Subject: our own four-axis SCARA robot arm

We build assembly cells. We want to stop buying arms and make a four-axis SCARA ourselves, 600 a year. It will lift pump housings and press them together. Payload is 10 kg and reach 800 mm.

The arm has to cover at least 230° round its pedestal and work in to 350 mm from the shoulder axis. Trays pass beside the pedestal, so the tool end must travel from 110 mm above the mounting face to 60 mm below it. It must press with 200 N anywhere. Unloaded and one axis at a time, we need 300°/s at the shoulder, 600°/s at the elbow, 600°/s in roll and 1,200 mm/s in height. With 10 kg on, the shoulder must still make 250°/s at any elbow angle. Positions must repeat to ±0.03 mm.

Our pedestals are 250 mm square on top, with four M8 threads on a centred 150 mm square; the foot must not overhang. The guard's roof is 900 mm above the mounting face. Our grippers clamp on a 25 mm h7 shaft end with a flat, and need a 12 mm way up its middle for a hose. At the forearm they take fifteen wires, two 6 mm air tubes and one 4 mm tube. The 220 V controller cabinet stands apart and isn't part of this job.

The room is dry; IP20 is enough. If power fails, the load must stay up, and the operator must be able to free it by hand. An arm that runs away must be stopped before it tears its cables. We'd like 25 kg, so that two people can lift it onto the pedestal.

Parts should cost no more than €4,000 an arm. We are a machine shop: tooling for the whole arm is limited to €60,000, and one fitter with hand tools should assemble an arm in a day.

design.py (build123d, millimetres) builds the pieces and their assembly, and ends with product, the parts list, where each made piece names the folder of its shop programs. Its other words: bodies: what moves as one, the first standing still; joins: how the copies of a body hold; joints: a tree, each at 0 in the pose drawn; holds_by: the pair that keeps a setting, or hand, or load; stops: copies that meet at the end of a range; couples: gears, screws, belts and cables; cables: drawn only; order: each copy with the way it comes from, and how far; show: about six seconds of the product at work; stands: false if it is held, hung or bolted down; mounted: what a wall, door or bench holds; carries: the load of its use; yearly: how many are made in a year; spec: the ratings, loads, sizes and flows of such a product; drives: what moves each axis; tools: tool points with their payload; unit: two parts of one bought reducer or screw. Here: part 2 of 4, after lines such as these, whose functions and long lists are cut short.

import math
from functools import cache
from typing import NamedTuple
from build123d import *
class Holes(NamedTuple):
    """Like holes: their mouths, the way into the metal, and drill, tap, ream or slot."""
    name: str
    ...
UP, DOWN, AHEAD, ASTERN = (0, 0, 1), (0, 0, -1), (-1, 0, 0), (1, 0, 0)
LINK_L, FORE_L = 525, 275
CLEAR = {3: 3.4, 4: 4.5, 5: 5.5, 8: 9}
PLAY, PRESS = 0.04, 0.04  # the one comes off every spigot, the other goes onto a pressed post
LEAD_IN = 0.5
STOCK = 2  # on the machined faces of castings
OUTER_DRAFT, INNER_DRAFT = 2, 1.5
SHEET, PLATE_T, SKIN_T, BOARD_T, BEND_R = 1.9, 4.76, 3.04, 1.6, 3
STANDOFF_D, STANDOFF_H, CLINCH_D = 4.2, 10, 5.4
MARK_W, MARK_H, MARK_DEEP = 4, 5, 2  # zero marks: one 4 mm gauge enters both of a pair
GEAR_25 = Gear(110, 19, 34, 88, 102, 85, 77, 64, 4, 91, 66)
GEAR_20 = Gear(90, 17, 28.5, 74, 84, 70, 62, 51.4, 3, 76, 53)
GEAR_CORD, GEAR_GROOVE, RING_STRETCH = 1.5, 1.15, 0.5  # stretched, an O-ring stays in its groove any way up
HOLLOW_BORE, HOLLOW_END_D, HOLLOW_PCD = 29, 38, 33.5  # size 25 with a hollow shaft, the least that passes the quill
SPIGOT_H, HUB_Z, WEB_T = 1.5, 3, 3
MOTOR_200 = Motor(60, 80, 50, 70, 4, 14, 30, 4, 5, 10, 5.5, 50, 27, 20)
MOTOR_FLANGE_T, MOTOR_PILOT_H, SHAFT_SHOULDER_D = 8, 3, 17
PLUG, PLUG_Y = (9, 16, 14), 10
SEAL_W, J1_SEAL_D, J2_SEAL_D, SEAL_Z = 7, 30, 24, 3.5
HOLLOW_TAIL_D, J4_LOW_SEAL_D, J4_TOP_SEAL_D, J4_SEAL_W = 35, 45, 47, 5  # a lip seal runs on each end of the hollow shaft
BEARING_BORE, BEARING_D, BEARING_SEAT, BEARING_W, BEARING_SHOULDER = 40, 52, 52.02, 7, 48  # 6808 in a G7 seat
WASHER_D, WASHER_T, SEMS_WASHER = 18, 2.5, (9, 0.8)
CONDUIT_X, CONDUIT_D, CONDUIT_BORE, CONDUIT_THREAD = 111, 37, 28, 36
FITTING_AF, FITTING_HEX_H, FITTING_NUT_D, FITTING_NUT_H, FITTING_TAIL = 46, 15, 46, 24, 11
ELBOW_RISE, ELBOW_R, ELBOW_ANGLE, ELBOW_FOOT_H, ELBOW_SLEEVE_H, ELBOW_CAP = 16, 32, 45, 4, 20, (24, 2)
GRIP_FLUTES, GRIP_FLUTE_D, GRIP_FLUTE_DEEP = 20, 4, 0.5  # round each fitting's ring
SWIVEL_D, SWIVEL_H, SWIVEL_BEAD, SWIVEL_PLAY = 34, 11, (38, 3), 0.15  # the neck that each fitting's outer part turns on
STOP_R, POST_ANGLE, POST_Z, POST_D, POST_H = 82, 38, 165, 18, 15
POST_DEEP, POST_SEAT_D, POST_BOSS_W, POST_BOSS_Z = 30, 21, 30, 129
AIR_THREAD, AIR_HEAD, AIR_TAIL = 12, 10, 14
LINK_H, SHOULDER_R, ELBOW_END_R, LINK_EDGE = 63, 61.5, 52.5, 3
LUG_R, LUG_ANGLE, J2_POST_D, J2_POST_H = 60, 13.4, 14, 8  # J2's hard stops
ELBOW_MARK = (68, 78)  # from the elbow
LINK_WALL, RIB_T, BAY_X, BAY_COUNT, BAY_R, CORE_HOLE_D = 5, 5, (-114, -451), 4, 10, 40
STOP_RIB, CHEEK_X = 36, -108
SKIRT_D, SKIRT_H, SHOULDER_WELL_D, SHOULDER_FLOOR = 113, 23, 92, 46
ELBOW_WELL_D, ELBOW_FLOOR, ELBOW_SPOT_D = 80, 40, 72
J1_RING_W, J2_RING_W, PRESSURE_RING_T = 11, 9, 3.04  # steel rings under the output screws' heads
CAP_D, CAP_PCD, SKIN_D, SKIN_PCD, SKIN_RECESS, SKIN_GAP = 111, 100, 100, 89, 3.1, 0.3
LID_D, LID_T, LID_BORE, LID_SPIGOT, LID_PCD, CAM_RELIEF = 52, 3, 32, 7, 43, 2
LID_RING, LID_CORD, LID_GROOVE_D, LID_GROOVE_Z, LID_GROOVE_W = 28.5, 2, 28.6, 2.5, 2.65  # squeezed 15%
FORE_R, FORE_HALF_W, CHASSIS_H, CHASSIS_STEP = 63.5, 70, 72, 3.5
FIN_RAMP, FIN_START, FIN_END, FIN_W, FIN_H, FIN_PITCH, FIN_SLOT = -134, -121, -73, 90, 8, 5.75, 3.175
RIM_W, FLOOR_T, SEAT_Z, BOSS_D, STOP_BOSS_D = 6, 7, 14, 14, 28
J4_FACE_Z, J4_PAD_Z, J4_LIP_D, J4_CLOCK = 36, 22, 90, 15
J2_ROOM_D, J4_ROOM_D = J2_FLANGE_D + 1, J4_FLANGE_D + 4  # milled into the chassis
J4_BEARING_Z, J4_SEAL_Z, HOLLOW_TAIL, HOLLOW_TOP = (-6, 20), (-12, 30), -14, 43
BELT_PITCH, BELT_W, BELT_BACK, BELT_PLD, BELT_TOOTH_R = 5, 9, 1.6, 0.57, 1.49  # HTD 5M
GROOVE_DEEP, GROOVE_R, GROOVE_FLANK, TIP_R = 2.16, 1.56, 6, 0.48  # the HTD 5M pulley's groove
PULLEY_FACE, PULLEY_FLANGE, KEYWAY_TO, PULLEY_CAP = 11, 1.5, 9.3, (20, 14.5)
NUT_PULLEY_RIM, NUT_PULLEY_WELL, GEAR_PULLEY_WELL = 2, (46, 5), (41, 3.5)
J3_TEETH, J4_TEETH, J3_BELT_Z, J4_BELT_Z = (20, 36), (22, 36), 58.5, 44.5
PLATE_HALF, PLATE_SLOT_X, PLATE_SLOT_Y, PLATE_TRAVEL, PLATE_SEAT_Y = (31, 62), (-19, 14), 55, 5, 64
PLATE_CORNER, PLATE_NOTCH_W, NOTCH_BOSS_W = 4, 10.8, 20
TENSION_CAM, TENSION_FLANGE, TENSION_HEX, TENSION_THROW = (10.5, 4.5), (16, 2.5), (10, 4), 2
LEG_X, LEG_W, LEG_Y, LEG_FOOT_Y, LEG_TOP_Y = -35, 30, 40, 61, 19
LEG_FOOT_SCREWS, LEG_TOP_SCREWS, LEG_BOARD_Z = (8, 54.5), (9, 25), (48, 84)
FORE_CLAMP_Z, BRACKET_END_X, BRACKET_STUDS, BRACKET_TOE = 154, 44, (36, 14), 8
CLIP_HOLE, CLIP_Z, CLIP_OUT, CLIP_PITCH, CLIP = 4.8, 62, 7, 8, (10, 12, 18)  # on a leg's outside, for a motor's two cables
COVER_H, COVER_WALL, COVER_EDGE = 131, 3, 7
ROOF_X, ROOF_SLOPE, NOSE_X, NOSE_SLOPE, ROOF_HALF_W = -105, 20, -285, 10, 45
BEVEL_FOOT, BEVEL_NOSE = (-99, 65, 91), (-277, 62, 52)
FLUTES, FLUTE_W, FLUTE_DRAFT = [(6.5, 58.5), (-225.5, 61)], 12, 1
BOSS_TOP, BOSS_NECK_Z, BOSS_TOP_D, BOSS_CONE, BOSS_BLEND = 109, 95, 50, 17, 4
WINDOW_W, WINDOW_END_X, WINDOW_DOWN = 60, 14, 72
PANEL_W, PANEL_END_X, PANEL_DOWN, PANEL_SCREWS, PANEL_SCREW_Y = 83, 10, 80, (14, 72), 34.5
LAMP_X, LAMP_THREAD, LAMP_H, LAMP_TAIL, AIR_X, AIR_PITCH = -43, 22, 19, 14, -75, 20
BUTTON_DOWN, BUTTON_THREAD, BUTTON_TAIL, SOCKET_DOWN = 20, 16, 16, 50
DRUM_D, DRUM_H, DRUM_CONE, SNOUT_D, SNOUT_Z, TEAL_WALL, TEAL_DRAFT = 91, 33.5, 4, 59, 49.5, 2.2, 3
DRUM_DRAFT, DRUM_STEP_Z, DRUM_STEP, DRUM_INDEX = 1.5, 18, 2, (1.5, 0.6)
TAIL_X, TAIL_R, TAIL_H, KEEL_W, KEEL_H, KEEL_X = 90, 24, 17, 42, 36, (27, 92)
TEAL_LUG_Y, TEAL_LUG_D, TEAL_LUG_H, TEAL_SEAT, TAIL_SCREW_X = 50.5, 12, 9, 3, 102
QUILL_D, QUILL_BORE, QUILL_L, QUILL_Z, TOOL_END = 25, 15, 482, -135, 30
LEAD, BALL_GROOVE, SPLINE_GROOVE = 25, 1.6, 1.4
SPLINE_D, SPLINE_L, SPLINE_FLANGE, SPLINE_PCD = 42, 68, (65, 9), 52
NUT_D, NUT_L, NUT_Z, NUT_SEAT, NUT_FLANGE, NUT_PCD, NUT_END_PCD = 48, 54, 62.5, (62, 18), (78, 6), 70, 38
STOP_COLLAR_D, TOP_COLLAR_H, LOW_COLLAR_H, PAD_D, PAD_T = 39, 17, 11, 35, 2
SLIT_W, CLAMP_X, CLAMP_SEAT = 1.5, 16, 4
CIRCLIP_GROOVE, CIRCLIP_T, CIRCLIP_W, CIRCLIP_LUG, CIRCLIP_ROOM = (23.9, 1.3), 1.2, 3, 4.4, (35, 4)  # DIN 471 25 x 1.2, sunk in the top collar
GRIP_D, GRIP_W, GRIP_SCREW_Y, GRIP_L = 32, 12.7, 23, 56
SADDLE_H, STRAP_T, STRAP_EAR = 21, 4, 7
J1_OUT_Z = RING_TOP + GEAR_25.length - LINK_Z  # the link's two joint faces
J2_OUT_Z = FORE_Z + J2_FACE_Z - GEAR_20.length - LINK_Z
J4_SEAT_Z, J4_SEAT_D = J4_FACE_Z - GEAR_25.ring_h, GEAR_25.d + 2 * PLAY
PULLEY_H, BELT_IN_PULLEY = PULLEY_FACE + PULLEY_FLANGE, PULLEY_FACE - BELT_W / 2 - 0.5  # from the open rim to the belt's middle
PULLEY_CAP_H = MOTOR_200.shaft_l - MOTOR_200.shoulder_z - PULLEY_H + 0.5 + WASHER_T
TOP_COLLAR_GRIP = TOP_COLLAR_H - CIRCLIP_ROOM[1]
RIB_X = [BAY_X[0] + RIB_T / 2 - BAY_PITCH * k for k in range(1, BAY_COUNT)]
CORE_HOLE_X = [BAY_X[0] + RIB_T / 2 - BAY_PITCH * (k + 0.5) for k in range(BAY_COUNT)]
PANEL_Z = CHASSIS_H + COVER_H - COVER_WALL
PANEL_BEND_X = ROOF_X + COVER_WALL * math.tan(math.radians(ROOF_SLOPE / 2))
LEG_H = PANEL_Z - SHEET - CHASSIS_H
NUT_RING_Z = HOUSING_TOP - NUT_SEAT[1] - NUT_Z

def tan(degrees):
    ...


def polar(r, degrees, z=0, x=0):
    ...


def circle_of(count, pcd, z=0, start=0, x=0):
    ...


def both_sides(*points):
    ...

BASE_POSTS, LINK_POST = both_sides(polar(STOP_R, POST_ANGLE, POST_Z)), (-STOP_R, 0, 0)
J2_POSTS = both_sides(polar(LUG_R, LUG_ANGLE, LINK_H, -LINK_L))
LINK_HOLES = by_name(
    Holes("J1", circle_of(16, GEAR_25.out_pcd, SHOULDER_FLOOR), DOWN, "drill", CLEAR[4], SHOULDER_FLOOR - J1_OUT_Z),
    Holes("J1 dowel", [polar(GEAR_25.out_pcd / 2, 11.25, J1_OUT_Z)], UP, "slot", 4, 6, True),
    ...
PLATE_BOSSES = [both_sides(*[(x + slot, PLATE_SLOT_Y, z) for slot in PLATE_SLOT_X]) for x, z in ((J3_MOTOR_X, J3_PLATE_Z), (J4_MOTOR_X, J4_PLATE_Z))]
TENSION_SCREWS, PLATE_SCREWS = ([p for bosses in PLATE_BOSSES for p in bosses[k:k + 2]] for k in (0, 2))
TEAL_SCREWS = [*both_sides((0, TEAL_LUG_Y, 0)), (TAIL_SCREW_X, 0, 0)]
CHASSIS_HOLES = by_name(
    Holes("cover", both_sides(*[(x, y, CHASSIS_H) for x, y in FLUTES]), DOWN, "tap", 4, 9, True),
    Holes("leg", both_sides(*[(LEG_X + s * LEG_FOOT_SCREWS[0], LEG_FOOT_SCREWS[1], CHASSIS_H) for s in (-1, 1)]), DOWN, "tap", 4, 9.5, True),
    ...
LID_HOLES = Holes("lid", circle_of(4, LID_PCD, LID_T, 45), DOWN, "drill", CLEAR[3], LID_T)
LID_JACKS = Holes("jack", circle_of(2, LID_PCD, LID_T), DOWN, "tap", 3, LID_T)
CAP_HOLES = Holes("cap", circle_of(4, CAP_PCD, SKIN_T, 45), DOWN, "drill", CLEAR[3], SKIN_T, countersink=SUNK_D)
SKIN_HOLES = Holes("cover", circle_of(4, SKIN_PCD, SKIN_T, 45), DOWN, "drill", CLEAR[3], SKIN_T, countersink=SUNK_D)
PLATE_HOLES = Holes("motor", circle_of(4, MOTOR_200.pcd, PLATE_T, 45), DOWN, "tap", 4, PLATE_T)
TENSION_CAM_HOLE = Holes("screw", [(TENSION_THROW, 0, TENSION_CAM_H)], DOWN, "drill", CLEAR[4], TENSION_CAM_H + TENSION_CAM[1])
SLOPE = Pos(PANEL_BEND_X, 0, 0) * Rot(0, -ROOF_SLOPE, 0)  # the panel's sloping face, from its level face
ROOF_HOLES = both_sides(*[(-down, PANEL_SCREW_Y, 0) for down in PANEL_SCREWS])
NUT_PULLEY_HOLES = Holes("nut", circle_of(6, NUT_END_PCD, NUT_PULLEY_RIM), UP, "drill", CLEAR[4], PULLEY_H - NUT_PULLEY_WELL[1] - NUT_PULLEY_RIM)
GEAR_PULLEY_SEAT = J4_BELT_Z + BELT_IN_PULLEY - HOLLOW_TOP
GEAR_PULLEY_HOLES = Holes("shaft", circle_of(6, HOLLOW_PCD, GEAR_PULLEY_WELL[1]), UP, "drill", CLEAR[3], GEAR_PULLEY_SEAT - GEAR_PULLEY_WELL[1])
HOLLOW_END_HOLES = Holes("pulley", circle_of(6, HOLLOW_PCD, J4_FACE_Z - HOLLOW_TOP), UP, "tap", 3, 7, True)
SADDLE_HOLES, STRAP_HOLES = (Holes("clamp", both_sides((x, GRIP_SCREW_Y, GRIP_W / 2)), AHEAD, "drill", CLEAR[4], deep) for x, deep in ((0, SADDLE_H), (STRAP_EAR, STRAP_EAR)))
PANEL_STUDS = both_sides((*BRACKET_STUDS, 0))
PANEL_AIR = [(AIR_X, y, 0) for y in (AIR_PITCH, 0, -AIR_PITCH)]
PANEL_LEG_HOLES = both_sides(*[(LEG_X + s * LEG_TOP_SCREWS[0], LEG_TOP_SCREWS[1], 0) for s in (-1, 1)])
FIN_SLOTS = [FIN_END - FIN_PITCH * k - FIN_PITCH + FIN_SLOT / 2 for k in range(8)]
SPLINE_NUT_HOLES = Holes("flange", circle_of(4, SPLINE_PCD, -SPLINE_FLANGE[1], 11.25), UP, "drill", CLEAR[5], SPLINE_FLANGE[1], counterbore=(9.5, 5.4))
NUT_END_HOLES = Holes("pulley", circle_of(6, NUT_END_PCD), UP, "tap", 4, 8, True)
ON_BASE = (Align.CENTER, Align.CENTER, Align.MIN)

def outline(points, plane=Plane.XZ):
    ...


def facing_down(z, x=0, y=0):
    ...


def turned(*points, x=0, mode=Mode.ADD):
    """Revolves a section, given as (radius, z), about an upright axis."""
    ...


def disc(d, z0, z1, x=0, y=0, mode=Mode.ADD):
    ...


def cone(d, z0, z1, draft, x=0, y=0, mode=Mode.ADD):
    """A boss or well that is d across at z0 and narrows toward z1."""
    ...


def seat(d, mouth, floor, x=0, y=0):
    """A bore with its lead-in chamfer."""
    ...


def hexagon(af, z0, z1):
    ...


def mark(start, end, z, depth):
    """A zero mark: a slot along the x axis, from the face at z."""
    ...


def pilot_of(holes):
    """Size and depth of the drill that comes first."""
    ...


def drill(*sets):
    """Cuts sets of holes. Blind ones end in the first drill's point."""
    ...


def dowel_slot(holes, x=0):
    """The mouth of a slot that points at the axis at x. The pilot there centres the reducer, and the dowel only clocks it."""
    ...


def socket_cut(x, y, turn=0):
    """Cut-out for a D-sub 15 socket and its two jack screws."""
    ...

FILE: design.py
def make_access_lid():
    """Closes the grease room over a reducer's cam. Two of its own screws, run into the jack threads, lift it out."""
    c, r, spigot = LEAD_IN, LID_D / 2, (LID_BORE - 2 * PLAY) / 2
    with BuildPart() as lid:
        turned((0, LID_T), (r - c, LID_T), (r, LID_T - c), (r, 0), (spigot, 0), (spigot, c - LID_SPIGOT), (spigot - c, -LID_SPIGOT), (0, -LID_SPIGOT))
        turned((LID_GROOVE_D / 2, -LID_GROOVE_Z), (r, -LID_GROOVE_Z), (r, -LID_GROOVE_Z - LID_GROOVE_W), (LID_GROOVE_D / 2, -LID_GROOVE_Z - LID_GROOVE_W), mode=Mode.SUBTRACT)
        drill(LID_HOLES, LID_JACKS)
    return lid.part


def make_cam_washer():
    with BuildPart() as washer:
        disc(WASHER_D, 0, WASHER_T)
        chamfer(washer.edges().sort_by(Axis.Z)[-1], LEAD_IN)
        Hole(CLEAR[5] / 2)
    return washer.part


def post_thread(high):
    return Holes("puller", [(0, 0, high)], DOWN, "tap", 6, 10)


def post(d, high):
    """Pressed to the floor of its bore, it takes a blow in shear. Its hole lets the air out, and is tapped for a puller."""
    with BuildPart() as pin:
        disc(d + PRESS, -POST_DEEP, high)
        chamfer(pin.edges().filter_by(GeomType.CIRCLE), 1)
        Hole(pilot_of(post_thread(high))[0] / 2)
        drill(post_thread(high))
    return pin.part


def make_stop_post():
    return post(POST_D, POST_H)


def make_j2_stop_post():
    return post(J2_POST_D, J2_POST_H)


def pressure_ring(gear, wide):
    """Spreads the output screws' force over the casting, to under 75 MPa."""
    with BuildPart() as ring:
        with BuildSketch():
            Circle((gear.out_pcd + wide) / 2)
            Circle((gear.out_pcd - wide) / 2, mode=Mode.SUBTRACT)
            with PolarLocations(gear.out_pcd / 2, 16):
                Circle(CLEAR[gear.screw] / 2, mode=Mode.SUBTRACT)
        extrude(amount=PRESSURE_RING_T)
    return ring.part


def make_j1_pressure_ring():
    return pressure_ring(GEAR_25, J1_RING_W)


def make_j2_pressure_ring():
    return pressure_ring(GEAR_20, J2_RING_W)


# ================================================================ inner link
def tapered_plan(r0, r1, length, plane):
    """Two circles on the x axis and their tangents; the second lies at x = length."""
    angle = math.degrees(math.acos((r0 - r1) / length))
    (x0, y0, _), (x1, y1, _), way = polar(r0, angle), polar(r1, angle, x=length), math.copysign(1, length)
    y0, y1 = way * y0, way * y1
    with BuildSketch(plane) as plan:
        with BuildLine():
            ThreePointArc((x0, y0), (-way * r0, 0), (x0, -y0))
            Line((x0, -y0), (x1, -y1))
            ThreePointArc((x1, -y1), (length + way * r1, 0), (x1, y1))
            Line((x1, y1), (x0, y0))
        make_face()
    return plan.sketch


def link_plan(inset, z=0):
    return tapered_plan(SHOULDER_R - inset, ELBOW_END_R - inset, -LINK_L, Plane.XY.offset(z))


def link_bays():
    """The closed rooms between the ribs, at the level of their floor."""
    with BuildSketch(Plane.XY.offset(LINK_WALL)) as bays:
        add(link_plan(LINK_WALL + (LINK_H / 2) * tan(OUTER_DRAFT - INNER_DRAFT)))
        split(bisect_by=Plane.YZ.offset(BAY_X[0]), keep=Keep.BOTTOM)
        split(bisect_by=Plane.YZ.offset(BAY_X[1]), keep=Keep.TOP)
        with Locations(*[(x, 0) for x in RIB_X]):
            Rectangle(RIB_T, 3 * SHOULDER_R, mode=Mode.SUBTRACT)
        fillet(bays.vertices(), BAY_R)
    return bays.sketch.faces()


def link_cheeks():
    """The open pockets beside the rib that holds J1's stop, at the parting."""
    with BuildSketch(Plane.XY.offset(-STOCK)) as cheeks:
        add(link_plan(LINK_WALL))
        split(bisect_by=Plane.YZ.offset(CHEEK_X), keep=Keep.TOP)
        split(bisect_by=Plane.YZ.offset(-SKIRT_D / 2 - 3), keep=Keep.BOTTOM)
        Rectangle(4 * STOP_R, STOP_RIB, mode=Mode.SUBTRACT)
        fillet(cheeks.vertices(), BAY_R)
    return cheeks.sketch.faces()


def well(d, mouth, floor, draft, x=0):
    """A cast pocket with a rounded floor."""
    with BuildPart(mode=Mode.PRIVATE) as pocket:
        cone(d, mouth, floor, draft, x)
        fillet(pocket.edges().filter_by_position(Axis.Z, floor - 0.1, floor + 0.1), 2)
    return pocket.part


@cache
def link_outside():
    with BuildPart() as link:
        extrude(link_plan(-STOCK * tan(OUTER_DRAFT), -STOCK), LINK_H + STOCK, taper=OUTER_DRAFT)
        fillet(link.edges().group_by(Axis.Z)[-1], LINK_EDGE)
        add(well(SHOULDER_WELL_D - 2 * STOCK, LINK_H, SHOULDER_FLOOR + STOCK, OUTER_DRAFT), mode=Mode.SUBTRACT)
        add(well(GEAR_20.out_d - 2 * STOCK, LINK_H, J2_OUT_Z + STOCK, OUTER_DRAFT, -LINK_L), mode=Mode.SUBTRACT)
    return link.part


@cache
def link_hollows():
    """All that the core leaves in the link. Each bay's sand stands on a round neck, and comes out by that hole."""
    with BuildPart() as hollows:
        for face in link_bays():
            with BuildPart(mode=Mode.PRIVATE) as bay:
                extrude(face, LINK_H - 2 * LINK_WALL, taper=INNER_DRAFT)
                fillet(bay.edges().group_by(Axis.Z)[0] + bay.edges().group_by(Axis.Z)[-1], 3)
            add(bay.part)
        for x in CORE_HOLE_X:
            cone(CORE_HOLE_D - 2 * STOCK, -STOCK, LINK_WALL + 1, INNER_DRAFT, x)
        for face in link_cheeks():
            with BuildPart(mode=Mode.PRIVATE) as cheek:
                extrude(face, LINK_H - LINK_WALL + STOCK, taper=INNER_DRAFT)
                fillet(cheek.edges().group_by(Axis.Z)[-1], 3)
            add(cheek.part)
        add(well(SKIRT_D - 2 * STOCK, -STOCK, SKIRT_H - STOCK, INNER_DRAFT))
        add(well(GEAR_25.out_d - 2 * STOCK, 0, J1_OUT_Z - STOCK, INNER_DRAFT))
        add(well(ELBOW_WELL_D, -STOCK, ELBOW_FLOOR - STOCK, INNER_DRAFT, -LINK_L))
    return hollows.part


def make_inner_link():
    """Cast as a closed box with cross ribs, so that no screwed joint carries its twist."""
    with BuildPart() as link:
        add(link_outside())
        add(link_hollows(), mode=Mode.SUBTRACT)
        split(bisect_by=Plane.XY, keep=Keep.TOP)
        for x in CORE_HOLE_X:  # milled to size for their plugs
            disc(CORE_HOLE_D, 0, LINK_WALL + STOCK, x, mode=Mode.SUBTRACT)
        # shoulder
        disc(SKIRT_D, 0, SKIRT_H, mode=Mode.SUBTRACT)
        seat(GEAR_25.out_d, SKIRT_H, J1_OUT_Z)
        disc(GEAR_25.cup_d, J1_OUT_Z, J1_OUT_Z + CAM_RELIEF, mode=Mode.SUBTRACT)
        disc(SHOULDER_WELL_D, SHOULDER_FLOOR, LINK_H, mode=Mode.SUBTRACT)
        disc(CAP_D, LINK_H - SKIN_RECESS, LINK_H, mode=Mode.SUBTRACT)
        seat(LID_BORE, SHOULDER_FLOOR, J1_OUT_Z)
        mark(SKIRT_D / 2 - 3, SHOULDER_R + 3, 0, MARK_H)
        seat(POST_D, 0, POST_DEEP, LINK_POST[0])
        # elbow
        disc(SKIN_D, 0, SKIN_RECESS, -LINK_L, mode=Mode.SUBTRACT)
        for x, y, z in J2_POSTS:
            seat(J2_POST_D, z, z - POST_DEEP, x, y)
        seat(GEAR_20.out_d, LINK_H, J2_OUT_Z, -LINK_L)
        disc(GEAR_20.cup_d, J2_OUT_Z - CAM_RELIEF, J2_OUT_Z, -LINK_L, mode=Mode.SUBTRACT)
        disc(ELBOW_SPOT_D, ELBOW_FLOOR - STOCK - 1, ELBOW_FLOOR, -LINK_L, mode=Mode.SUBTRACT)
        seat(LID_BORE, ELBOW_FLOOR, J2_OUT_Z, -LINK_L)
        mark(ELBOW_MARK[0] - LINK_L, ELBOW_MARK[1] - LINK_L, LINK_H, -MARK_DEEP)  # under the chassis's notch at J2 = 0
        drill(*LINK_HOLES.values())
        for holes, x in ((LINK_HOLES["J1 dowel"], 0), (LINK_HOLES["J2 dowel"], -LINK_L)):
            extrude(dowel_slot(holes, x), holes.depth, mode=Mode.SUBTRACT)
    return link.part


def make_shoulder_cap():
    with BuildPart() as cap:
        disc(CAP_D - 2 * SKIN_GAP, 0, SKIN_T)
        drill(CAP_HOLES)
    return cap.part


def make_link_cover():
    """Closes the well under the elbow, and carries no load. Drawn with its outer face up."""
    with BuildPart() as cover:
        disc(SKIN_D - 2 * SKIN_GAP, 0, SKIN_T)
        drill(SKIN_HOLES)
    return cover.part


# ================================================================ forearm
def fore_plan(grow, plane=Plane.XY):
    """Two round ends and bowed sides."""
    r, bow = FORE_R + grow, FORE_HALF_W - FORE_R
    x, y, _ = polar(r, math.degrees(math.acos(FORE_L * bow / (FORE_L ** 2 / 4 + bow ** 2))))
    with BuildSketch(plane) as plan:
        with BuildLine():
            ThreePointArc((x, -y), (r, 0), (x, y))
            ThreePointArc((x, y), (-FORE_L / 2, r + bow), (-FORE_L - x, y))
            ThreePointArc((-FORE_L - x, y), (-FORE_L - r, 0), (-FORE_L - x, -y))
            ThreePointArc((-FORE_L - x, -y), (-FORE_L / 2, -r - bow), (x, -y))
        make_face()
    return plan.sketch


def wall_boss(x, y, top, length=0):
    """A drafted boss that stands on the chassis floor and runs into the side wall."""
    r = BOSS_D / 2 + top * tan(INNER_DRAFT)
    with BuildSketch(Plane.XY) as plan:
        with Locations((x, y + math.copysign(20 - r, y))):
            RectangleRounded(2 * r + length, 40, r - 0.5)
    extrude(plan.sketch, top, taper=INNER_DRAFT, mode=Mode.SUBTRACT)


@cache
def chassis_casting():
    top = CHASSIS_H + STOCK
    with BuildPart() as room:
        extrude(fore_plan(CHASSIS_STEP - RIM_W, facing_down(top + 1)), top + 1 - FLOOR_T, taper=INNER_DRAFT)
        fillet(room.edges().group_by(Axis.Z)[0], 3)
        for x, y, z in CHASSIS_HOLES["cover"].points + PLATE_SCREWS:
            wall_boss(x, y, z + STOCK)
        for x, y, z in TENSION_SCREWS:
            wall_boss(x, y, z + STOCK, NOTCH_BOSS_W - BOSS_D)
        for side in (1, -1):
            wall_boss(LEG_X, side * LEG_FOOT_SCREWS[1], top, 2 * LEG_FOOT_SCREWS[0])
        for x, z in ((0, SEAT_Z), (-FORE_L, J4_PAD_Z)):
            cone(2 * FORE_R + 12, 0, z + STOCK, 10, x, mode=Mode.SUBTRACT)
        cone(STOP_BOSS_D, 0, SEAT_Z + STOCK, 10, -LUG_R, mode=Mode.SUBTRACT)
    with BuildPart() as chassis:
        extrude(fore_plan(CHASSIS_STEP + CHASSIS_H * tan(OUTER_DRAFT)), top, taper=OUTER_DRAFT)
        add(room.part, mode=Mode.SUBTRACT)
        with BuildSketch(Plane.XY.offset(-FIN_H)) as pad_top:
            with Locations(((FIN_START + FIN_END) / 2, 0)):
                Rectangle(FIN_END - FIN_START, FIN_W)
        with BuildSketch() as pad_root:
            with Locations(((FIN_RAMP + FIN_END + 0.5) / 2, 0)):
                Rectangle(FIN_END + 0.5 - FIN_RAMP, FIN_W + 1)
        loft(ruled=True)
        for x, d, z in ((0, GEAR_20.d, SEAT_Z), (-FORE_L, J4_LIP_D, J4_PAD_Z)):
            cone(d - 2 * STOCK, z + STOCK, 0, OUTER_DRAFT, x, mode=Mode.SUBTRACT)
    return chassis.part


def plate_seat(x, y, z):
    with BuildSketch(Plane.XY.offset(z)) as plan:
        with Locations((x, math.copysign(PLATE_SEAT_Y - 15, y))):
            RectangleRounded(34, 30, 8.5)
    return plan.sketch


def make_chassis():
    with BuildPart() as chassis:
        add(chassis_casting())
        split(bisect_by=Plane.XY.offset(CHASSIS_H), keep=Keep.BOTTOM)
        for x, d, z in ((0, J2_ROOM_D, SEAT_Z), (-FORE_L, J4_ROOM_D, J4_PAD_Z)):
            disc(d, z, CHASSIS_H, x, mode=Mode.SUBTRACT)
        seat(GEAR_20.d, SEAT_Z, 0)
        seat(J4_SEAT_D, J4_PAD_Z, J4_SEAT_Z, -FORE_L)
        disc(J4_LIP_D, 0, J4_SEAT_Z, -FORE_L, mode=Mode.SUBTRACT)
        mark(*ELBOW_MARK, 0, MARK_H)
        for x, y, z in PLATE_BOSSES[0] + PLATE_BOSSES[1]:
            extrude(plate_seat(x, y, z), STOCK + 1, mode=Mode.SUBTRACT)
        with Locations(*[(x, 0, -FIN_H) for x in FIN_SLOTS]):
            Box(FIN_SLOT, FIN_W + 4, FIN_H - 0.5, align=ON_BASE, mode=Mode.SUBTRACT)
        drill(*CHASSIS_HOLES.values())
    return chassis.part


def hood(inset):
    """The cover's body with roof and bevels, inset from its outside."""
    nose_z = COVER_H - (ROOF_X - NOSE_X) * tan(ROOF_SLOPE)
    ridge = Vector(ROOF_X + inset * tan(ROOF_SLOPE / 2), COVER_H - inset)
    valley = Vector(NOSE_X, nose_z) + Vector(polar(inset / math.cos(math.radians(ROOF_SLOPE - NOSE_SLOPE) / 2), (ROOF_SLOPE + NOSE_SLOPE) / 2 - 90))
    tip = valley - Vector(polar(FORE_R + 10, NOSE_SLOPE))
    with BuildPart() as body:
        extrude(fore_plan(-inset), ridge.Y, taper=OUTER_DRAFT)
        extrude(outline([ridge, valley, tip, (tip.X, COVER_H), (ridge.X, COVER_H + 1)]), 2 * FORE_R, both=True, mode=Mode.SUBTRACT)
        for side in (1, -1):
            top, foot, nose = (Vector(x, side * y, z) for x, y, z in ((ROOF_X, ROOF_HALF_W, COVER_H), BEVEL_FOOT, BEVEL_NOSE))
            for along in (Vector(AHEAD), nose - top):
                split(bisect_by=Plane(top, z_dir=(foot - top).cross(along) * side).offset(-inset), keep=Keep.BOTTOM)
        fillet(body.edges().filter_by(lambda e: e.bounding_box().min.Z > 1 and abs(e.center().X - valley.X) > 0.01), COVER_EDGE - inset)
        neck = BOSS_TOP_D / 2 + 0.4 - inset
        turned((0, 50), (neck + (BOSS_NECK_Z - 50) * tan(BOSS_CONE), 50), (neck, BOSS_NECK_Z), (neck - 0.4, BOSS_TOP), (0, BOSS_TOP), x=-FORE_L)
        fillet(body.edges(Select.NEW).filter_by(lambda e: e.center().Z < BOSS_NECK_Z - 1 and e.geom_type != GeomType.LINE), BOSS_BLEND + inset)
        for x, y, z in both_sides(*[(x, y, 0) for x, y in FLUTES]):  # screw flutes
            r = FLUTE_W / 2 + inset + COVER_H * tan(FLUTE_DRAFT)
            with BuildSketch(facing_down(COVER_H, x, y + math.copysign(20 - r, y))):
                SlotOverall(40, 2 * r, rotation=90)
            extrude(amount=COVER_H - COVER_WALL + inset, taper=FLUTE_DRAFT, mode=Mode.SUBTRACT)
    return body.part


@cache
def cover_room():
    return hood(COVER_WALL)


def make_cover():
    front = PANEL_BEND_X - WINDOW_DOWN * math.cos(math.radians(ROOF_SLOPE))
    with BuildPart() as cover:
        add(hood(0))
        add(cover_room(), mode=Mode.SUBTRACT)
        with BuildSketch(Plane.XY.offset(BOSS_NECK_Z - 5)):
            with Locations((WINDOW_END_X, 0)):
                window = Rectangle(WINDOW_END_X - front, WINDOW_W, align=(Align.MAX, Align.CENTER))
                fillet(window.vertices().group_by(Axis.X)[0], 5)
            with Locations((WINDOW_END_X, 0)):
                Circle(WINDOW_W / 2)
            with Locations(*[(PANEL_BEND_X - s * math.cos(math.radians(ROOF_SLOPE)) - COVER_WALL * tan(ROOF_SLOPE) / 2, side * PANEL_SCREW_Y) for s in PANEL_SCREWS for side in (1, -1)]):
                Circle(2.7)
        extrude(amount=COVER_H, mode=Mode.SUBTRACT)
        for x, y, z in CHASSIS_HOLES["cover"].points:
            disc(CLEAR[4], 0, COVER_WALL, x, y, Mode.SUBTRACT)
    return cover.part


def teal_body(inset):
    """Drum, snout, tail and keel, inset from the outside."""
    drum, snout = DRUM_D / 2 - inset, SNOUT_D / 2 - inset
    rise = Vector(KEEL_X[1] - KEEL_X[0], 0, KEEL_H - TAIL_H)
    with BuildPart() as keel:
        with BuildSketch(Plane.YZ.offset(KEEL_X[0])) as section:
            with Locations((0, -1)):
                Trapezoid(KEEL_W - 2 * inset, KEEL_H - 1 - inset, 90 - TEAL_DRAFT, rotation=180, align=(Align.CENTER, Align.MIN))
            fillet(section.vertices().group_by(Axis.Y)[0], 9 - inset)
        extrude(amount=rise.length + 2, dir=rise)
        split(bisect_by=Plane.XY.offset(-1), keep=Keep.BOTTOM)
    with BuildPart() as body:
        extrude(tapered_plan(drum - 3, TAIL_R - inset, TAIL_X, facing_down(0)), TAIL_H - inset, taper=TEAL_DRAFT)
        fillet(body.edges().group_by(Axis.Z)[0], TEAL_WALL + 0.5 - inset)
        step, low = inset / 2 - DRUM_STEP_Z, inset - DRUM_H
        turned((0, 0), (drum, 0), (drum + step * tan(DRUM_DRAFT), step), (drum + step * tan(DRUM_DRAFT) - DRUM_STEP, step - DRUM_STEP),
               (drum + low * tan(TEAL_DRAFT) - DRUM_STEP + 0.5, low), (snout, low - DRUM_CONE), (snout - 0.5, inset - SNOUT_Z), (0, inset - SNOUT_Z))
        add(keel.part)
    return body.part


@cache
def teal_room():
    with BuildPart() as room:
        add(teal_body(TEAL_WALL))
        cone(TEAL_LUG_D + 1, -TAIL_H, 0, 1.5, TAIL_SCREW_X, mode=Mode.SUBTRACT)
    return room.part


def make_teal_housing():
    with BuildPart() as housing:
        add(teal_body(0))
        for x, y, z in TEAL_SCREWS[:2]:
            cone(TEAL_LUG_D + 2, 0, -TEAL_LUG_H, 6, x, y)
        add(teal_room(), mode=Mode.SUBTRACT)
        disc(SPLINE_D + 2, -SNOUT_Z, -DRUM_H, mode=Mode.SUBTRACT)
        wide, deep = DRUM_INDEX  # the quill's flat faces this groove at J4 = 0
        with BuildSketch(Plane.XY.offset(-SNOUT_Z)):
            with Locations((-SNOUT_D / 2, 0)):
                SlotOverall(SNOUT_D - SPLINE_D - 6, wide)
        extrude(amount=deep, mode=Mode.SUBTRACT)
        for x, y, z in TEAL_SCREWS:
            cone(7.4, -TAIL_H, -TEAL_SEAT, 1.5, x, y, Mode.SUBTRACT)
            disc(CLEAR[3], -TEAL_SEAT, 0, x, y, Mode.SUBTRACT)
    return housing.part

def bent_section(points, thickness, plane=Plane.XZ):
    """A sheet's section from its two faces, out along one and back along the other, with its bends rounded."""
    half = len(points) // 2
    with BuildSketch(plane) as section:
        with BuildLine():
            Polyline(*points, close=True)
        make_face()
        for k in range(1, half - 1):
            pair = [points[k], points[-1 - k]]
            hollow = (Vector(points[k - 1]) - Vector(points[k])).normalized() + (Vector(points[k + 1]) - Vector(points[k])).normalized()
            for point, r in zip(sorted(pair, key=lambda p: -Vector(p).dot(hollow)), (BEND_R, BEND_R + thickness)):
                fillet(section.vertices().sort_by_distance(point)[0], r)
    return section.sketch


def make_panel():
    """Carries the conduit, the lamp and the user's fittings under the cover's window. z = 0 is its level top face."""
    ridge, under = Vector(PANEL_BEND_X, 0), Vector(PANEL_BEND_X + SHEET * tan(ROOF_SLOPE / 2), -SHEET)
    tip = ridge - Vector(polar(PANEL_DOWN, ROOF_SLOPE))
    with BuildPart() as panel:
        extrude(bent_section([(0, 0), ridge, tip, tip + Vector(polar(SHEET, ROOF_SLOPE - 90)), under, (0, -SHEET)], SHEET), PANEL_W / 2, both=True)
        with BuildSketch():
            SlotCenterToCenter(2 * PANEL_END_X, PANEL_W)
        extrude(amount=-SHEET)
        for place, cuts in zip((Location(), SLOPE), panel_cuts()):
            extrude(place * cuts, SHEET + 1, dir=-Plane(place).z_dir, mode=Mode.SUBTRACT)
    return panel.part


def panel_cuts():
    """Holes in the level face and in the sloping one."""
    with BuildSketch() as level:
        for d, points in ((CONDUIT_THREAD + 0.4, [(0, 0)]), (LAMP_THREAD + 0.4, [(LAMP_X, 0)]), (AIR_THREAD + 0.3, PANEL_AIR), (CLEAR[4], PANEL_LEG_HOLES), (4, PANEL_STUDS)):
            with Locations(*[p[:2] for p in points]):
                Circle(d / 2)
    with BuildSketch() as slope:
        add(socket_cut(-SOCKET_DOWN, 0, 90))
        with Locations((-BUTTON_DOWN, 0)):
            Circle(BUTTON_THREAD / 2 + 0.2)
        with Locations(*ROOF_HOLES):
            Circle(CLINCH_D / 2)
    return level.sketch, slope.sketch


def make_panel_leg():
    inner = LEG_Y - SHEET
    with BuildPart() as leg:
        points = [(LEG_FOOT_Y, 0), (inner, 0), (inner, LEG_H - SHEET), (LEG_TOP_Y, LEG_H - SHEET), (LEG_TOP_Y, LEG_H), (LEG_Y, LEG_H), (LEG_Y, SHEET), (LEG_FOOT_Y, SHEET)]
        extrude(bent_section(points, SHEET, Plane.YZ), LEG_W / 2, both=True)
        for side in (1, -1):
            disc(CLEAR[4], 0, SHEET, side * LEG_FOOT_SCREWS[0], LEG_FOOT_SCREWS[1], Mode.SUBTRACT)
            disc(CLINCH_D, LEG_H - SHEET, LEG_H, side * LEG_TOP_SCREWS[0], LEG_TOP_SCREWS[1], Mode.SUBTRACT)
        drill(Holes("board", [(0, LEG_Y, z) for z in LEG_BOARD_Z], (0, -1, 0), "drill", STANDOFF_D, SHEET), Holes("clip", [(0, LEG_Y, CLIP_Z)], (0, -1, 0), "drill", CLIP_HOLE, SHEET))
    return leg.part


def make_clamp_bracket():
    """Hangs under the panel and holds the harness clamp in line with the conduit's elbow. z = 0 is the panel's top face."""
    low, back = FORE_CLAMP_Z - BRACKET_TOE - PANEL_Z, SADDLE_H + SHEET
    with BuildPart() as bracket:
        points = [(BRACKET_END_X, -SHEET), (SADDLE_H, -SHEET), (SADDLE_H, low), (back, low), (back, -2 * SHEET), (BRACKET_END_X, -2 * SHEET)]
        extrude(bent_section(points, SHEET), GRIP_SCREW_Y + BRACKET_TOE, both=True)
        drill(Holes("stud", [(x, y, -SHEET) for x, y, z in PANEL_STUDS], DOWN, "drill", CLEAR[4], SHEET),
              Holes("clamp", both_sides((SADDLE_H, GRIP_SCREW_Y, FORE_CLAMP_Z - PANEL_Z)), ASTERN, "drill", CLINCH_D, SHEET))
    return bracket.part


def make_clamp_saddle():
    """The harness clamp's fixed half. The bundle runs along z, and the split is the plane x = 0."""
    with BuildPart() as saddle:
        with BuildSketch() as plan:
            Rectangle(SADDLE_H, GRIP_L, align=(Align.MAX, Align.CENTER))
            fillet(plan.vertices().group_by(Axis.X)[0], 1)
            Circle(GRIP_D / 2, mode=Mode.SUBTRACT)
        extrude(amount=GRIP_W)
        drill(SADDLE_HOLES)
    return saddle.part


def make_clamp_strap():
    """Two screws draw it down on the saddle, which squeezes the insert round every cable."""
    with BuildPart() as strap:
        with BuildSketch():
            Circle(GRIP_D / 2 + STRAP_T)
            Rectangle(2 * STRAP_EAR, GRIP_L)
            split(bisect_by=Plane.YZ)
            Circle(GRIP_D / 2, mode=Mode.SUBTRACT)
        extrude(amount=GRIP_W)
        drill(STRAP_HOLES)
    return strap.part


def make_motor_plate():
    """Slides on two slots. A cam in each notch, one to either side of the belt, pushes it back."""
    with BuildPart() as plate:
        with BuildSketch():
            RectangleRounded(2 * PLATE_HALF[0], 2 * PLATE_HALF[1], PLATE_CORNER)
            Circle(MOTOR_200.pilot / 2 + 0.2, mode=Mode.SUBTRACT)
            with Locations(*both_sides((PLATE_SLOT_X[1], PLATE_SLOT_Y, 0))):
                SlotCenterToCenter(PLATE_TRAVEL, CLEAR[4], mode=Mode.SUBTRACT)
            with Locations(*both_sides((PLATE_SLOT_X[0], PLATE_HALF[1], 0))):
                SlotCenterToCenter(2 * (PLATE_HALF[1] - PLATE_SLOT_Y + TENSION_THROW + 0.5), PLATE_NOTCH_W, 90, mode=Mode.SUBTRACT)
        extrude(amount=PLATE_T)
        drill(PLATE_HOLES)
    return plate.part


def make_tension_cam():
    """Turned about its screw by a socket from above; the screw then clamps its flange on the motor plate."""
    (d, low), (flange, thick) = TENSION_CAM, TENSION_FLANGE
    with BuildPart() as cam:
        turned((0, -low), (d / 2 - LEAD_IN, -low), (d / 2, LEAD_IN - low), (d / 2, 0), (flange / 2, 0), (flange / 2, thick), (0, thick))
        with BuildSketch(Plane.XY.offset(thick)):
            with Locations((TENSION_THROW, 0)):
                RegularPolygon(TENSION_HEX[0] / 2, 6, major_radius=False, rotation=30)
        extrude(amount=TENSION_HEX[1])
        drill(TENSION_CAM_HOLE)
    return cam.part


# ================================================================ pulleys and collars
def pulley_r(teeth):
    """Radius over the teeth of an HTD 5M pulley."""
    return round(teeth * BELT_PITCH / (2 * math.pi) - BELT_PLD, 2)


def pulley(teeth, bore, first=0):
    """Teeth from z = 0 and one flange beyond them, so that the belt slides on. first: the first groove, in pitches from +x."""
    r = pulley_r(teeth)
    with BuildSketch() as groove:
        with Locations((r - GROOVE_DEEP + GROOVE_R, 0)):
            Circle(GROOVE_R)
            x, y, _ = polar(GROOVE_R, 90 + GROOVE_FLANK)
            Polygon((x, -y), (x + 3, -y - 3 * tan(GROOVE_FLANK)), (x + 3, y + 3 * tan(GROOVE_FLANK)), (x, y), align=None)
    with BuildSketch() as rim:
        Circle(r)
        with PolarLocations(0, teeth, 360 * first / teeth):
            add(groove.sketch, mode=Mode.SUBTRACT)
        fillet(rim.vertices().filter_by(lambda v: math.hypot(v.X, v.Y) > r - 0.01), TIP_R)
    with BuildPart() as wheel:
        extrude(rim.sketch, PULLEY_FACE)
        turned((0, 0), (r - LEAD_IN, 0), (r + 1, LEAD_IN + 1), (r + 1, PULLEY_FACE), (0, PULLEY_FACE), mode=Mode.INTERSECT)
        disc(2 * r + 4, PULLEY_FACE, PULLEY_H)
        disc(bore, 0, PULLEY_H, mode=Mode.SUBTRACT)
    return wheel.part


def make_motor_pulley(teeth):
    """Its flange stops on the shaft's shoulder. The keyway lies under a tooth."""
    with BuildPart() as wheel:
        add(pulley(teeth, MOTOR_200.shaft, 0.5))
        seat(MOTOR_200.shaft, PULLEY_H, 0)
        Box(KEYWAY_TO, MOTOR_200.key, PULLEY_H, align=(Align.MIN, Align.CENTER, Align.MIN), mode=Mode.SUBTRACT)  # DIN 6885
    return wheel.part


def make_j3_motor_pulley():
    return make_motor_pulley(J3_TEETH[0])


def make_j4_motor_pulley():
    return make_motor_pulley(J4_TEETH[0])


def make_pulley_cap():
    """Drawn up by the screw in the shaft's end, it clamps a motor pulley against the shoulder."""
    with BuildPart() as cap:
        disc(PULLEY_CAP[0], 0, PULLEY_CAP_H)
        chamfer(cap.edges().sort_by(Axis.Z)[0], LEAD_IN)
        disc(PULLEY_CAP[1], 0, PULLEY_CAP_H - WASHER_T, mode=Mode.SUBTRACT)
        Hole(CLEAR[5] / 2)
    return cap.part


def make_j4_gear_pulley():
    """Piloted on the hollow shaft and screwed to its end face."""
    with BuildPart() as wheel:
        add(pulley(J4_TEETH[1], HOLLOW_BORE - 1))
        disc(GEAR_PULLEY_WELL[0], 0, GEAR_PULLEY_WELL[1], mode=Mode.SUBTRACT)
        seat(HOLLOW_END_D, PULLEY_H, GEAR_PULLEY_SEAT)
        drill(GEAR_PULLEY_HOLES)
    return wheel.part


def make_j3_nut_pulley():
    """Piloted on the screw nut and screwed to its end face."""
    with BuildPart() as wheel:
        add(pulley(J3_TEETH[1], QUILL_D + 2))
        seat(NUT_D, 0, NUT_PULLEY_RIM)
        disc(NUT_PULLEY_WELL[0], PULLEY_H - NUT_PULLEY_WELL[1], PULLEY_H, mode=Mode.SUBTRACT)
        drill(NUT_PULLEY_HOLES)
    return wheel.part


def collar_holes(height):
    mouth = (CLAMP_X, -STOP_COLLAR_D / 2 + 4, height / 2)
    return (Holes("head", [mouth], (0, 1, 0), "drill", CLEAR[4], -mouth[1], counterbore=(7.5, -mouth[1] - CLAMP_SEAT)),
            Holes("thread", [(CLAMP_X, SLIT_W / 2, height / 2)], (0, 1, 0), "tap", 4, 13))


def collar(height, grip):
    """grip: the length of its bore, from below."""
    with BuildPart() as ring:
        disc(STOP_COLLAR_D, 0, height)
        chamfer(ring.edges().filter_by(GeomType.CIRCLE), 1)
        Hole(QUILL_D / 2)
        Box(STOP_COLLAR_D, SLIT_W, height, align=(Align.MIN, Align.CENTER, Align.MIN), mode=Mode.SUBTRACT)
        drill(*collar_holes(grip))
    return ring.part


def make_top_collar():
    """Bears on the circlip in its recess, so that a falling load doesn't hang on its clamp."""
    with BuildPart() as ring:
        add(collar(TOP_COLLAR_H, TOP_COLLAR_GRIP))
        disc(CIRCLIP_ROOM[0], TOP_COLLAR_GRIP, TOP_COLLAR_H, mode=Mode.SUBTRACT)
        seat(QUILL_D, 0, TOP_COLLAR_GRIP)
    return ring.part


def make_low_collar():
    with BuildPart() as ring:
        add(collar(LOW_COLLAR_H, LOW_COLLAR_H))
        seat(QUILL_D, LOW_COLLAR_H, 0)
    return ring.part


# ================================================================ bought units
def motor_section(motor, z, relieved):
    with BuildSketch(Plane.XY.offset(z)) as section:
        Rectangle(motor.square, motor.square)
        Circle(motor.corner_d / 2, mode=Mode.INTERSECT)
        with PolarLocations(motor.pcd / 2, 4, 45):
            if relieved:
                with Locations((motor.screw + 1.5, 0)):
                    SlotOverall(4 * motor.screw + 6, 2 * motor.screw + 3, mode=Mode.SUBTRACT)
            else:
                Circle(CLEAR[motor.screw] / 2, mode=Mode.SUBTRACT)
    return section.sketch


def plug_z(motor):
    """Power, brake and encoder plugs along a motor."""
    return 12 - motor.body_l, -motor.body_l - motor.brake_l / 2, -motor.body_l - motor.brake_l - motor.encoder_l / 2


def plug(motor, y, z):
    """A keyed socket with its plug on the motor's +x side."""
    with Locations((motor.square / 2 - 3, y, z)):
        Box(6, PLUG[1] - 2, PLUG[2] + 2, align=(Align.MIN, Align.CENTER, Align.CENTER))
        Box(PLUG[0] + 3, PLUG[1] - 4, PLUG[2], align=(Align.MIN, Align.CENTER, Align.CENTER))


def front_r(motor):
    """The shaft where it leaves the front bearing."""
    return (SHAFT_SHOULDER_D if motor.shoulder_z else motor.shaft) / 2


def make_stator(motor):
    """z = 0 is the flange's face, and the shaft points up."""
    bore, front, back, room = (motor.shaft + 0.06) / 2, front_r(motor) + 0.03, -motor.body_l, motor.square * 0.27
    with BuildPart() as stator:
        extrude(motor_section(motor, 0, False), -MOTOR_FLANGE_T)
        extrude(motor_section(motor, back, True), motor.body_l - MOTOR_FLANGE_T)
        turned((0, 0), ((motor.pilot - PLAY) / 2, 0), ((motor.pilot - PLAY) / 2, MOTOR_PILOT_H - 0.5), (motor.pilot / 2 - 0.5, MOTOR_PILOT_H), (0, MOTOR_PILOT_H))
        turned((0, MOTOR_PILOT_H), (front, MOTOR_PILOT_H), (front, -10), (room + 7, -10), (room + 7, -16), (room, -16), (room, back + 14), (room + 7, back + 14),
               (room + 7, back + 8), (bore, back + 8), (bore, back), (0, back), mode=Mode.SUBTRACT)
        plug(motor, -PLUG_Y, plug_z(motor)[0])
    return stator.part


def make_rotor(motor):
    r, back, magnets = motor.shaft / 2, -motor.body_l, motor.square * 0.27 - 0.5
    code = back - motor.brake_l - 8
    brake = [(r, back - 6), (21, back - 6), (21, back - 9), (r, back - 9)] if motor.brake_l else []
    shoulder = [(r, motor.shoulder_z), (front_r(motor), motor.shoulder_z)] if motor.shoulder_z else []
    with BuildPart() as rotor:
        turned((0, motor.shaft_l), (r - 0.5, motor.shaft_l), (r, motor.shaft_l - 0.5), *shoulder, (front_r(motor), -10.05), (r + 2, -10.05), (r + 2, -16), (magnets, -16),
               (magnets, back + 14), (r + 2, back + 14), (r + 2, back + 8.05), (r, back + 8.05), *brake, (r, code), (16, code), (16, code - 1.5), (0, code - 1.5))
        add(keyway(motor) * make_key(motor), mode=Mode.SUBTRACT)
        drill(shaft_end_hole(motor))
    return rotor.part


def shaft_end_hole(motor):
    return Holes("shaft end", [(0, 0, motor.shaft_l)], DOWN, "tap", 5, 10, True)


def make_brake(motor):
    front = -motor.body_l
    with BuildPart() as brake:
        extrude(motor_section(motor, front, True), -motor.brake_l)
        disc(motor.shaft + 1, front, front - motor.brake_l, mode=Mode.SUBTRACT)
        disc(44, front - 5.8, front - 9.2, mode=Mode.SUBTRACT)
        plug(motor, 0, plug_z(motor)[1])
    return brake.part


def make_encoder(motor):
    front = -motor.body_l - motor.brake_l
    with BuildPart() as encoder:
        extrude(motor_section(motor, front, True), -motor.encoder_l)
        disc(motor.square - 16, front - 2, front - motor.encoder_l + 6, mode=Mode.SUBTRACT)
        disc(motor.shaft + 1, front, front - 2, mode=Mode.SUBTRACT)
        plug(motor, PLUG_Y, plug_z(motor)[2])
    return encoder.part


def keyway(motor):
    return Pos(motor.shaft / 2 - 0.5, 0, motor.key_z)


def make_key(motor):
    """DIN 6885 B"""
    with BuildPart() as key:
        Box(motor.key, motor.key, motor.key_l, align=ON_BASE)
    return key.part


def race(gear, grow=0):
    """The square section that the crossed rollers fill."""
    r, z, h = gear.pilot / 2 - 0.2, gear.ring_h / 2 + 2, gear.d / 32 + grow
    return [(r - h, z), (r, z - h), (r + h, z), (r, z + h)]


def ring_groove(bore, z, way):
    r = bore / 2
    turned((r, z), (r + 2, z), (r + 2, z + way * GEAR_GROOVE), (r, z + way * GEAR_GROOVE), mode=Mode.SUBTRACT)


def gear_flange_holes(gear):
    points = circle_of(12, gear.flange_pcd)
    return Holes("flange", points, UP, "drill", CLEAR[4], gear.ring_h) if gear.screw == 4 else Holes("flange", points, UP, "tap", 3, 8, True)


def gear_output_holes(gear):
    return Holes("output", circle_of(16, gear.out_pcd, gear.length), DOWN, "tap", gear.screw, 2 * gear.screw + 1, True)


def make_flexspline(gear):
    """The toothed cup with its brim and the bearing's outer ring. z = 0 is the brim's face."""
    r, inner, cup, top = (gear.d - PLAY) / 2, gear.pilot / 2, gear.cup_d / 2, gear.length - 1
    with BuildPart() as fixed:
        turned((inner, 0), (r - 0.5, 0), (r, 0.5), (r, gear.ring_h - 0.5), (r - 0.5, gear.ring_h), (inner, gear.ring_h), (inner, 2.7), (cup, 2.7), (cup, top),
               (cup - 0.8, top), (cup - 0.8, 2), (inner, 2))
        turned(*race(gear, 0.03), mode=Mode.SUBTRACT)
        ring_groove(gear.flange_ring, 0, 1)
        drill(gear_flange_holes(gear))
    return fixed.part


def make_circular_spline(gear):
    """The rigid ring, two teeth more than the cup, on the bearing's inner ring."""
    r, outer, cup, step = (gear.out_d - PLAY) / 2, gear.pilot / 2 - 0.4, gear.cup_d / 2, gear.ring_h
    with BuildPart() as output:
        turned((cup + 1.5, 4), (outer, 4), (outer, step), (r, step), (r, gear.length - 0.5), (r - 0.5, gear.length), (cup + 0.1, gear.length), (cup + 0.1, step + 1), (cup + 1.5, step + 1))
        turned(*race(gear, 0.03), mode=Mode.SUBTRACT)
        ring_groove(gear.out_ring, gear.length, -1)
        drill(gear_output_holes(gear), Holes("dowel", [polar(gear.out_pcd / 2, 11.25, gear.length)], DOWN, "ream", gear.screw, 6, True))
    return output.part


def make_rollers(gear):
    with BuildPart() as rollers:
        turned(*race(gear))
    return rollers.part


def cam_section(gear, hub):
    """The oval cam and its thin bearing, from the hub out and back."""
    r, low, high = gear.cup_d / 2 - 0.85, gear.length - 11, gear.length - 2
    return [(hub, low), (r - 6, low), (r - 6, low + 2), (r - 2, low + 2), (r - 2, low), (r, low), (r, high), (r - 2, high), (r - 2, high - 2), (r - 6, high - 2), (r - 6, high), (hub, high)]


def make_wave_generator(gear, motor, shaft_end):
    hub, bore = motor.shaft / 2 + 6, motor.shaft / 2 + 0.01
    with BuildPart() as cam:
        turned((bore + 0.5, HUB_Z), (hub, HUB_Z), *cam_section(gear, hub), (WASHER_D / 2 + 0.5, gear.length - 2), (WASHER_D / 2 + 0.5, shaft_end + WEB_T), (3, shaft_end + WEB_T),
               (3, shaft_end), (bore, shaft_end), (bore, HUB_Z + 0.5))
        Box(bore + motor.key / 2 - 0.2, motor.key, shaft_end, align=(Align.MIN, Align.CENTER, Align.MIN), mode=Mode.SUBTRACT)
    return cam.part


def make_hollow_wave_generator():
    bore, end_r, seat_r, shoulder = HOLLOW_BORE / 2, (HOLLOW_END_D - PLAY) / 2, BEARING_BORE / 2, BEARING_BORE / 2 + 1.5
    top, upper, lower, tail = (J4_FACE_Z - z for z in (HOLLOW_TOP, J4_BEARING_Z[1], J4_BEARING_Z[0], HOLLOW_TAIL))
    tail_r = HOLLOW_TAIL_D / 2
    with BuildPart() as cam:
        turned((bore, top), (end_r - 0.3, top), (end_r, top + 0.3), (end_r, upper - BEARING_W - 1), (seat_r, upper - BEARING_W), (seat_r, upper), (shoulder, upper),
               *cam_section(GEAR_25, shoulder), (shoulder, lower - BEARING_W), (seat_r, lower - BEARING_W), (seat_r, lower - 0.5), (seat_r - 0.5, lower),
               (tail_r, lower), (tail_r, tail - 1.5), (tail_r - 0.6, tail), (bore, tail))
        drill(HOLLOW_END_HOLES)
    return cam.part


def make_ring(d0, d1, h):
    with BuildPart() as ring:
        turned((d0 / 2, 0), (d1 / 2, 0), (d1 / 2, h), (d0 / 2, h))
    return ring.part


def make_bearing_ring(inner):
    middle = (BEARING_BORE + BEARING_D) / 4
    with BuildPart() as ring:
        add(make_ring(BEARING_BORE, 2 * middle - 1.6, BEARING_W) if inner else make_ring(2 * middle - 1.5, BEARING_D, BEARING_W))
        if not inner:  # the seals lie below the faces
            for z in (0, BEARING_W - 0.4):
                disc(BEARING_SHOULDER + 0.5, z, z + 0.4, mode=Mode.SUBTRACT)
        with Locations((0, 0, BEARING_W / 2)):
            Torus(middle - 0.6, 1.55 if inner else 1.6, mode=Mode.ADD if inner else Mode.SUBTRACT)
    return ring.part


def make_lip_seal(shaft, d, w=SEAL_W):
    """Its open side, which faces the grease, is up."""
    r, lip = d / 2 + 0.1, shaft / 2 - 0.15  # its rubber jacket is made 0.2 over the bore
    with BuildPart() as seal:
        turned((lip + 0.8, 0), (r, 0), (r, w), (r - 1.5, w), (r - 1.5, 1.5), (lip + 2, 1.5), (lip + 2, w - 1), (lip + 0.8, w - 1), (lip, w - 2.5), (lip + 0.8, 2))
    return seal.part


def make_o_ring(bore, cord):
    with BuildPart() as ring:
        Torus((bore + cord) / 2, cord / 2)
    return ring.part


def make_quill():
    """Hollow ball screw spline shaft: two starts, four straight tracks. The tool clamps on the 25 h7 end, below the screw's grooves."""
    r, groove = QUILL_D / 2 + 0.5, make_ring(CIRCLIP_GROOVE[0], QUILL_D + 2, CIRCLIP_GROOVE[1])
    with BuildPart() as turn:
        with BuildLine() as helix:
            Helix(LEAD, LEAD, r)
        with BuildSketch(Plane.XZ):
            with Locations((r, 0)):
                Circle(BALL_GROOVE)
        sweep(path=helix.line, is_frenet=True)
    with BuildPart() as quill:
        turned((QUILL_BORE / 2, 0), (r - 1.5, 0), (r - 0.5, 1), (r - 0.5, QUILL_L - 1), (r - 1.5, QUILL_L), (QUILL_BORE / 2, QUILL_L))
        with Locations(*[Location((0, 0, TOOL_END + 8 + LEAD * k), (0, 0, a)) for k in range(17) for a in (0, 180)]):
            add(turn.part, mode=Mode.SUBTRACT)
        with PolarLocations(r, 4, 45):
            Cylinder(SPLINE_GROOVE, QUILL_L, align=ON_BASE, mode=Mode.SUBTRACT)
        with Locations((0, 0, QUILL_L - CIRCLIP_ROOM[1])):
            add(groove, mode=Mode.SUBTRACT)
        with Locations(Plane((1.5 - r, 0, 15), z_dir=AHEAD)):  # the tool's flat and dimple
            Box(10, 10, 2, align=ON_BASE, mode=Mode.SUBTRACT)
            Cone(0, 1.5, 1.5, align=(Align.CENTER, Align.CENTER, Align.MAX), mode=Mode.SUBTRACT)
    return quill.part


def make_circlip():
    """DIN 471, as it sits in its groove."""
    r, lug = CIRCLIP_GROOVE[0] / 2, CIRCLIP_LUG
    with BuildPart() as ring:
        with BuildSketch():
            with Locations((0.7, 0)):
                Circle(r + CIRCLIP_W - 0.7)
            with Locations((-r - lug / 2 + 0.5, 0)):
                RectangleRounded(lug, 2 * lug + 2, 1.5)
                with Locations((0, lug / 2 + 1), (0, -lug / 2 - 1)):
                    Circle(1, mode=Mode.SUBTRACT)
                Rectangle(3 * lug, 2, mode=Mode.SUBTRACT)
            Circle(r, mode=Mode.SUBTRACT)
        extrude(amount=CIRCLIP_T)
    return ring.part


def make_spline_nut():
    """z = 0 is its flange's face."""
    r, (flange, thick) = SPLINE_D / 2 - PLAY / 2, SPLINE_FLANGE
    with BuildPart() as nut:
        turned((QUILL_D / 2 + 0.05, 2), (r - 0.5, 2), (r, 1.5), (r, 0), (flange / 2, 0), (flange / 2, -thick), (r, -thick), (r, 0.5 - SPLINE_L), (r - 0.5, -SPLINE_L), (QUILL_D / 2 + 0.05, -SPLINE_L))
        for x, y, z in circle_of(4, QUILL_D + 1, start=45):  # rows of balls
            disc(2 * SPLINE_GROOVE - 0.06, -4, 4 - SPLINE_L, x, y)
        drill(SPLINE_NUT_HOLES)
    return nut.part


def nut_balls(r, mode):
    for z in (NUT_RING_Z + 5, NUT_RING_Z + NUT_SEAT[1] + NUT_FLANGE[1] - 5):
        with Locations((0, 0, z)):
            Torus(NUT_D / 2 + 0.2, r, mode=mode)


def make_screw_nut():
    with BuildPart() as nut:
        disc(NUT_D - PLAY, 0, NUT_L)
        chamfer(nut.edges().filter_by(GeomType.CIRCLE), LEAD_IN)
        Hole(QUILL_D / 2 + 0.05)
        nut_balls(2, Mode.ADD)
        drill(NUT_END_HOLES)
    return nut.part


def make_screw_nut_bearing():
    bore, r, seat_top = NUT_D / 2 + 0.4, (NUT_SEAT[0] - PLAY) / 2, NUT_RING_Z + NUT_SEAT[1]
    with BuildPart() as ring:
        turned((bore, NUT_RING_Z), (r - 0.5, NUT_RING_Z), (r, NUT_RING_Z + 0.5), (r, seat_top), (NUT_FLANGE[0] / 2, seat_top), (NUT_FLANGE[0] / 2, seat_top + NUT_FLANGE[1]), (bore, seat_top + NUT_FLANGE[1]))
        nut_balls(2.03, Mode.SUBTRACT)
        drill(Holes("flange", circle_of(6, NUT_PCD, seat_top), UP, "drill", CLEAR[4], NUT_FLANGE[1]))
    return ring.part


def make_belt(teeth, span):
    """HTD 5M, 9 wide. The first pulley lies on the origin, the second at x = span; z = 0 is the belt's middle."""
    r0, r1 = (pulley_r(n) + 0.02 for n in teeth)
    pitch_line = tapered_plan(r0 + BELT_PLD, r1 + BELT_PLD, span, Plane.XY).wire()
    count, first = round(pitch_line.length / BELT_PITCH), pitch_line.param_at_point((-r0 - BELT_PLD, 0, 0))
    inside = tapered_plan(r0 - BELT_PLD, r1 - BELT_PLD, span, Plane.XY).wire()
    with BuildPart() as belt:
        with BuildSketch():
            add(tapered_plan(r0 + BELT_BACK, r1 + BELT_BACK, span, Plane.XY))
            add(tapered_plan(r0, r1, span, Plane.XY), mode=Mode.SUBTRACT)
            with Locations(*[inside.closest_points(pitch_line @ ((first + k / count) % 1))[0] for k in range(count)]):
                Circle(BELT_TOOTH_R)
        extrude(amount=BELT_W / 2, both=True)
    return belt.part


def swivel_neck(z, grow=0):
    """The section of the neck that stands on a fitting's foot at z, with the bead that holds the turning part on."""
    r, bead, low, top = SWIVEL_D / 2 + grow, SWIVEL_BEAD[0] / 2 + grow, z + (SWIVEL_H - SWIVEL_BEAD[1]) / 2 - grow, z + SWIVEL_H + grow
    return [(0, z), (r, z), (r, low), (bead, low), (bead, low + SWIVEL_BEAD[1] + 2 * grow), (r, low + SWIVEL_BEAD[1] + 2 * grow), (r, top), (0, top)]


def fitting_foot(af, high):
    """The fixed part of a swivel fitting."""
    with BuildPart() as foot:
        hexagon(af, 0, high)
        disc(CONDUIT_THREAD, -FITTING_TAIL, 0)
        turned(*swivel_neck(high))
        Hole(CONDUIT_BORE / 2)
    return foot.part


def conduit_socket():
    """The ring that grips the conduit's end."""
    r = FITTING_NUT_D / 2
    with BuildPart() as ring:
        turned((0, SWIVEL_PLAY), (r - 2, SWIVEL_PLAY), (r, 2), (r, FITTING_NUT_H - 3), (r - 3, FITTING_NUT_H), (0, FITTING_NUT_H))
        with PolarLocations(r + GRIP_FLUTE_D / 2 - GRIP_FLUTE_DEEP, GRIP_FLUTES, 180 / GRIP_FLUTES):
            Cylinder(GRIP_FLUTE_D / 2, FITTING_NUT_H, align=ON_BASE, mode=Mode.SUBTRACT)
        Hole(CONDUIT_BORE / 2)
        disc(CONDUIT_D + 0.5, FITTING_NUT_H - 8, FITTING_NUT_H, mode=Mode.SUBTRACT)
    return ring.part


def make_conduit_fitting():
    return fitting_foot(FITTING_AF, FITTING_HEX_H)


def make_conduit_swivel():
    """z = 0 is the top of the fitting's hexagon."""
    with BuildPart() as swivel:
        add(conduit_socket())
        turned(*swivel_neck(0, SWIVEL_PLAY), mode=Mode.SUBTRACT)
    return swivel.part


def make_elbow_stem():
    return fitting_foot(FITTING_AF - 5, ELBOW_FOOT_H)
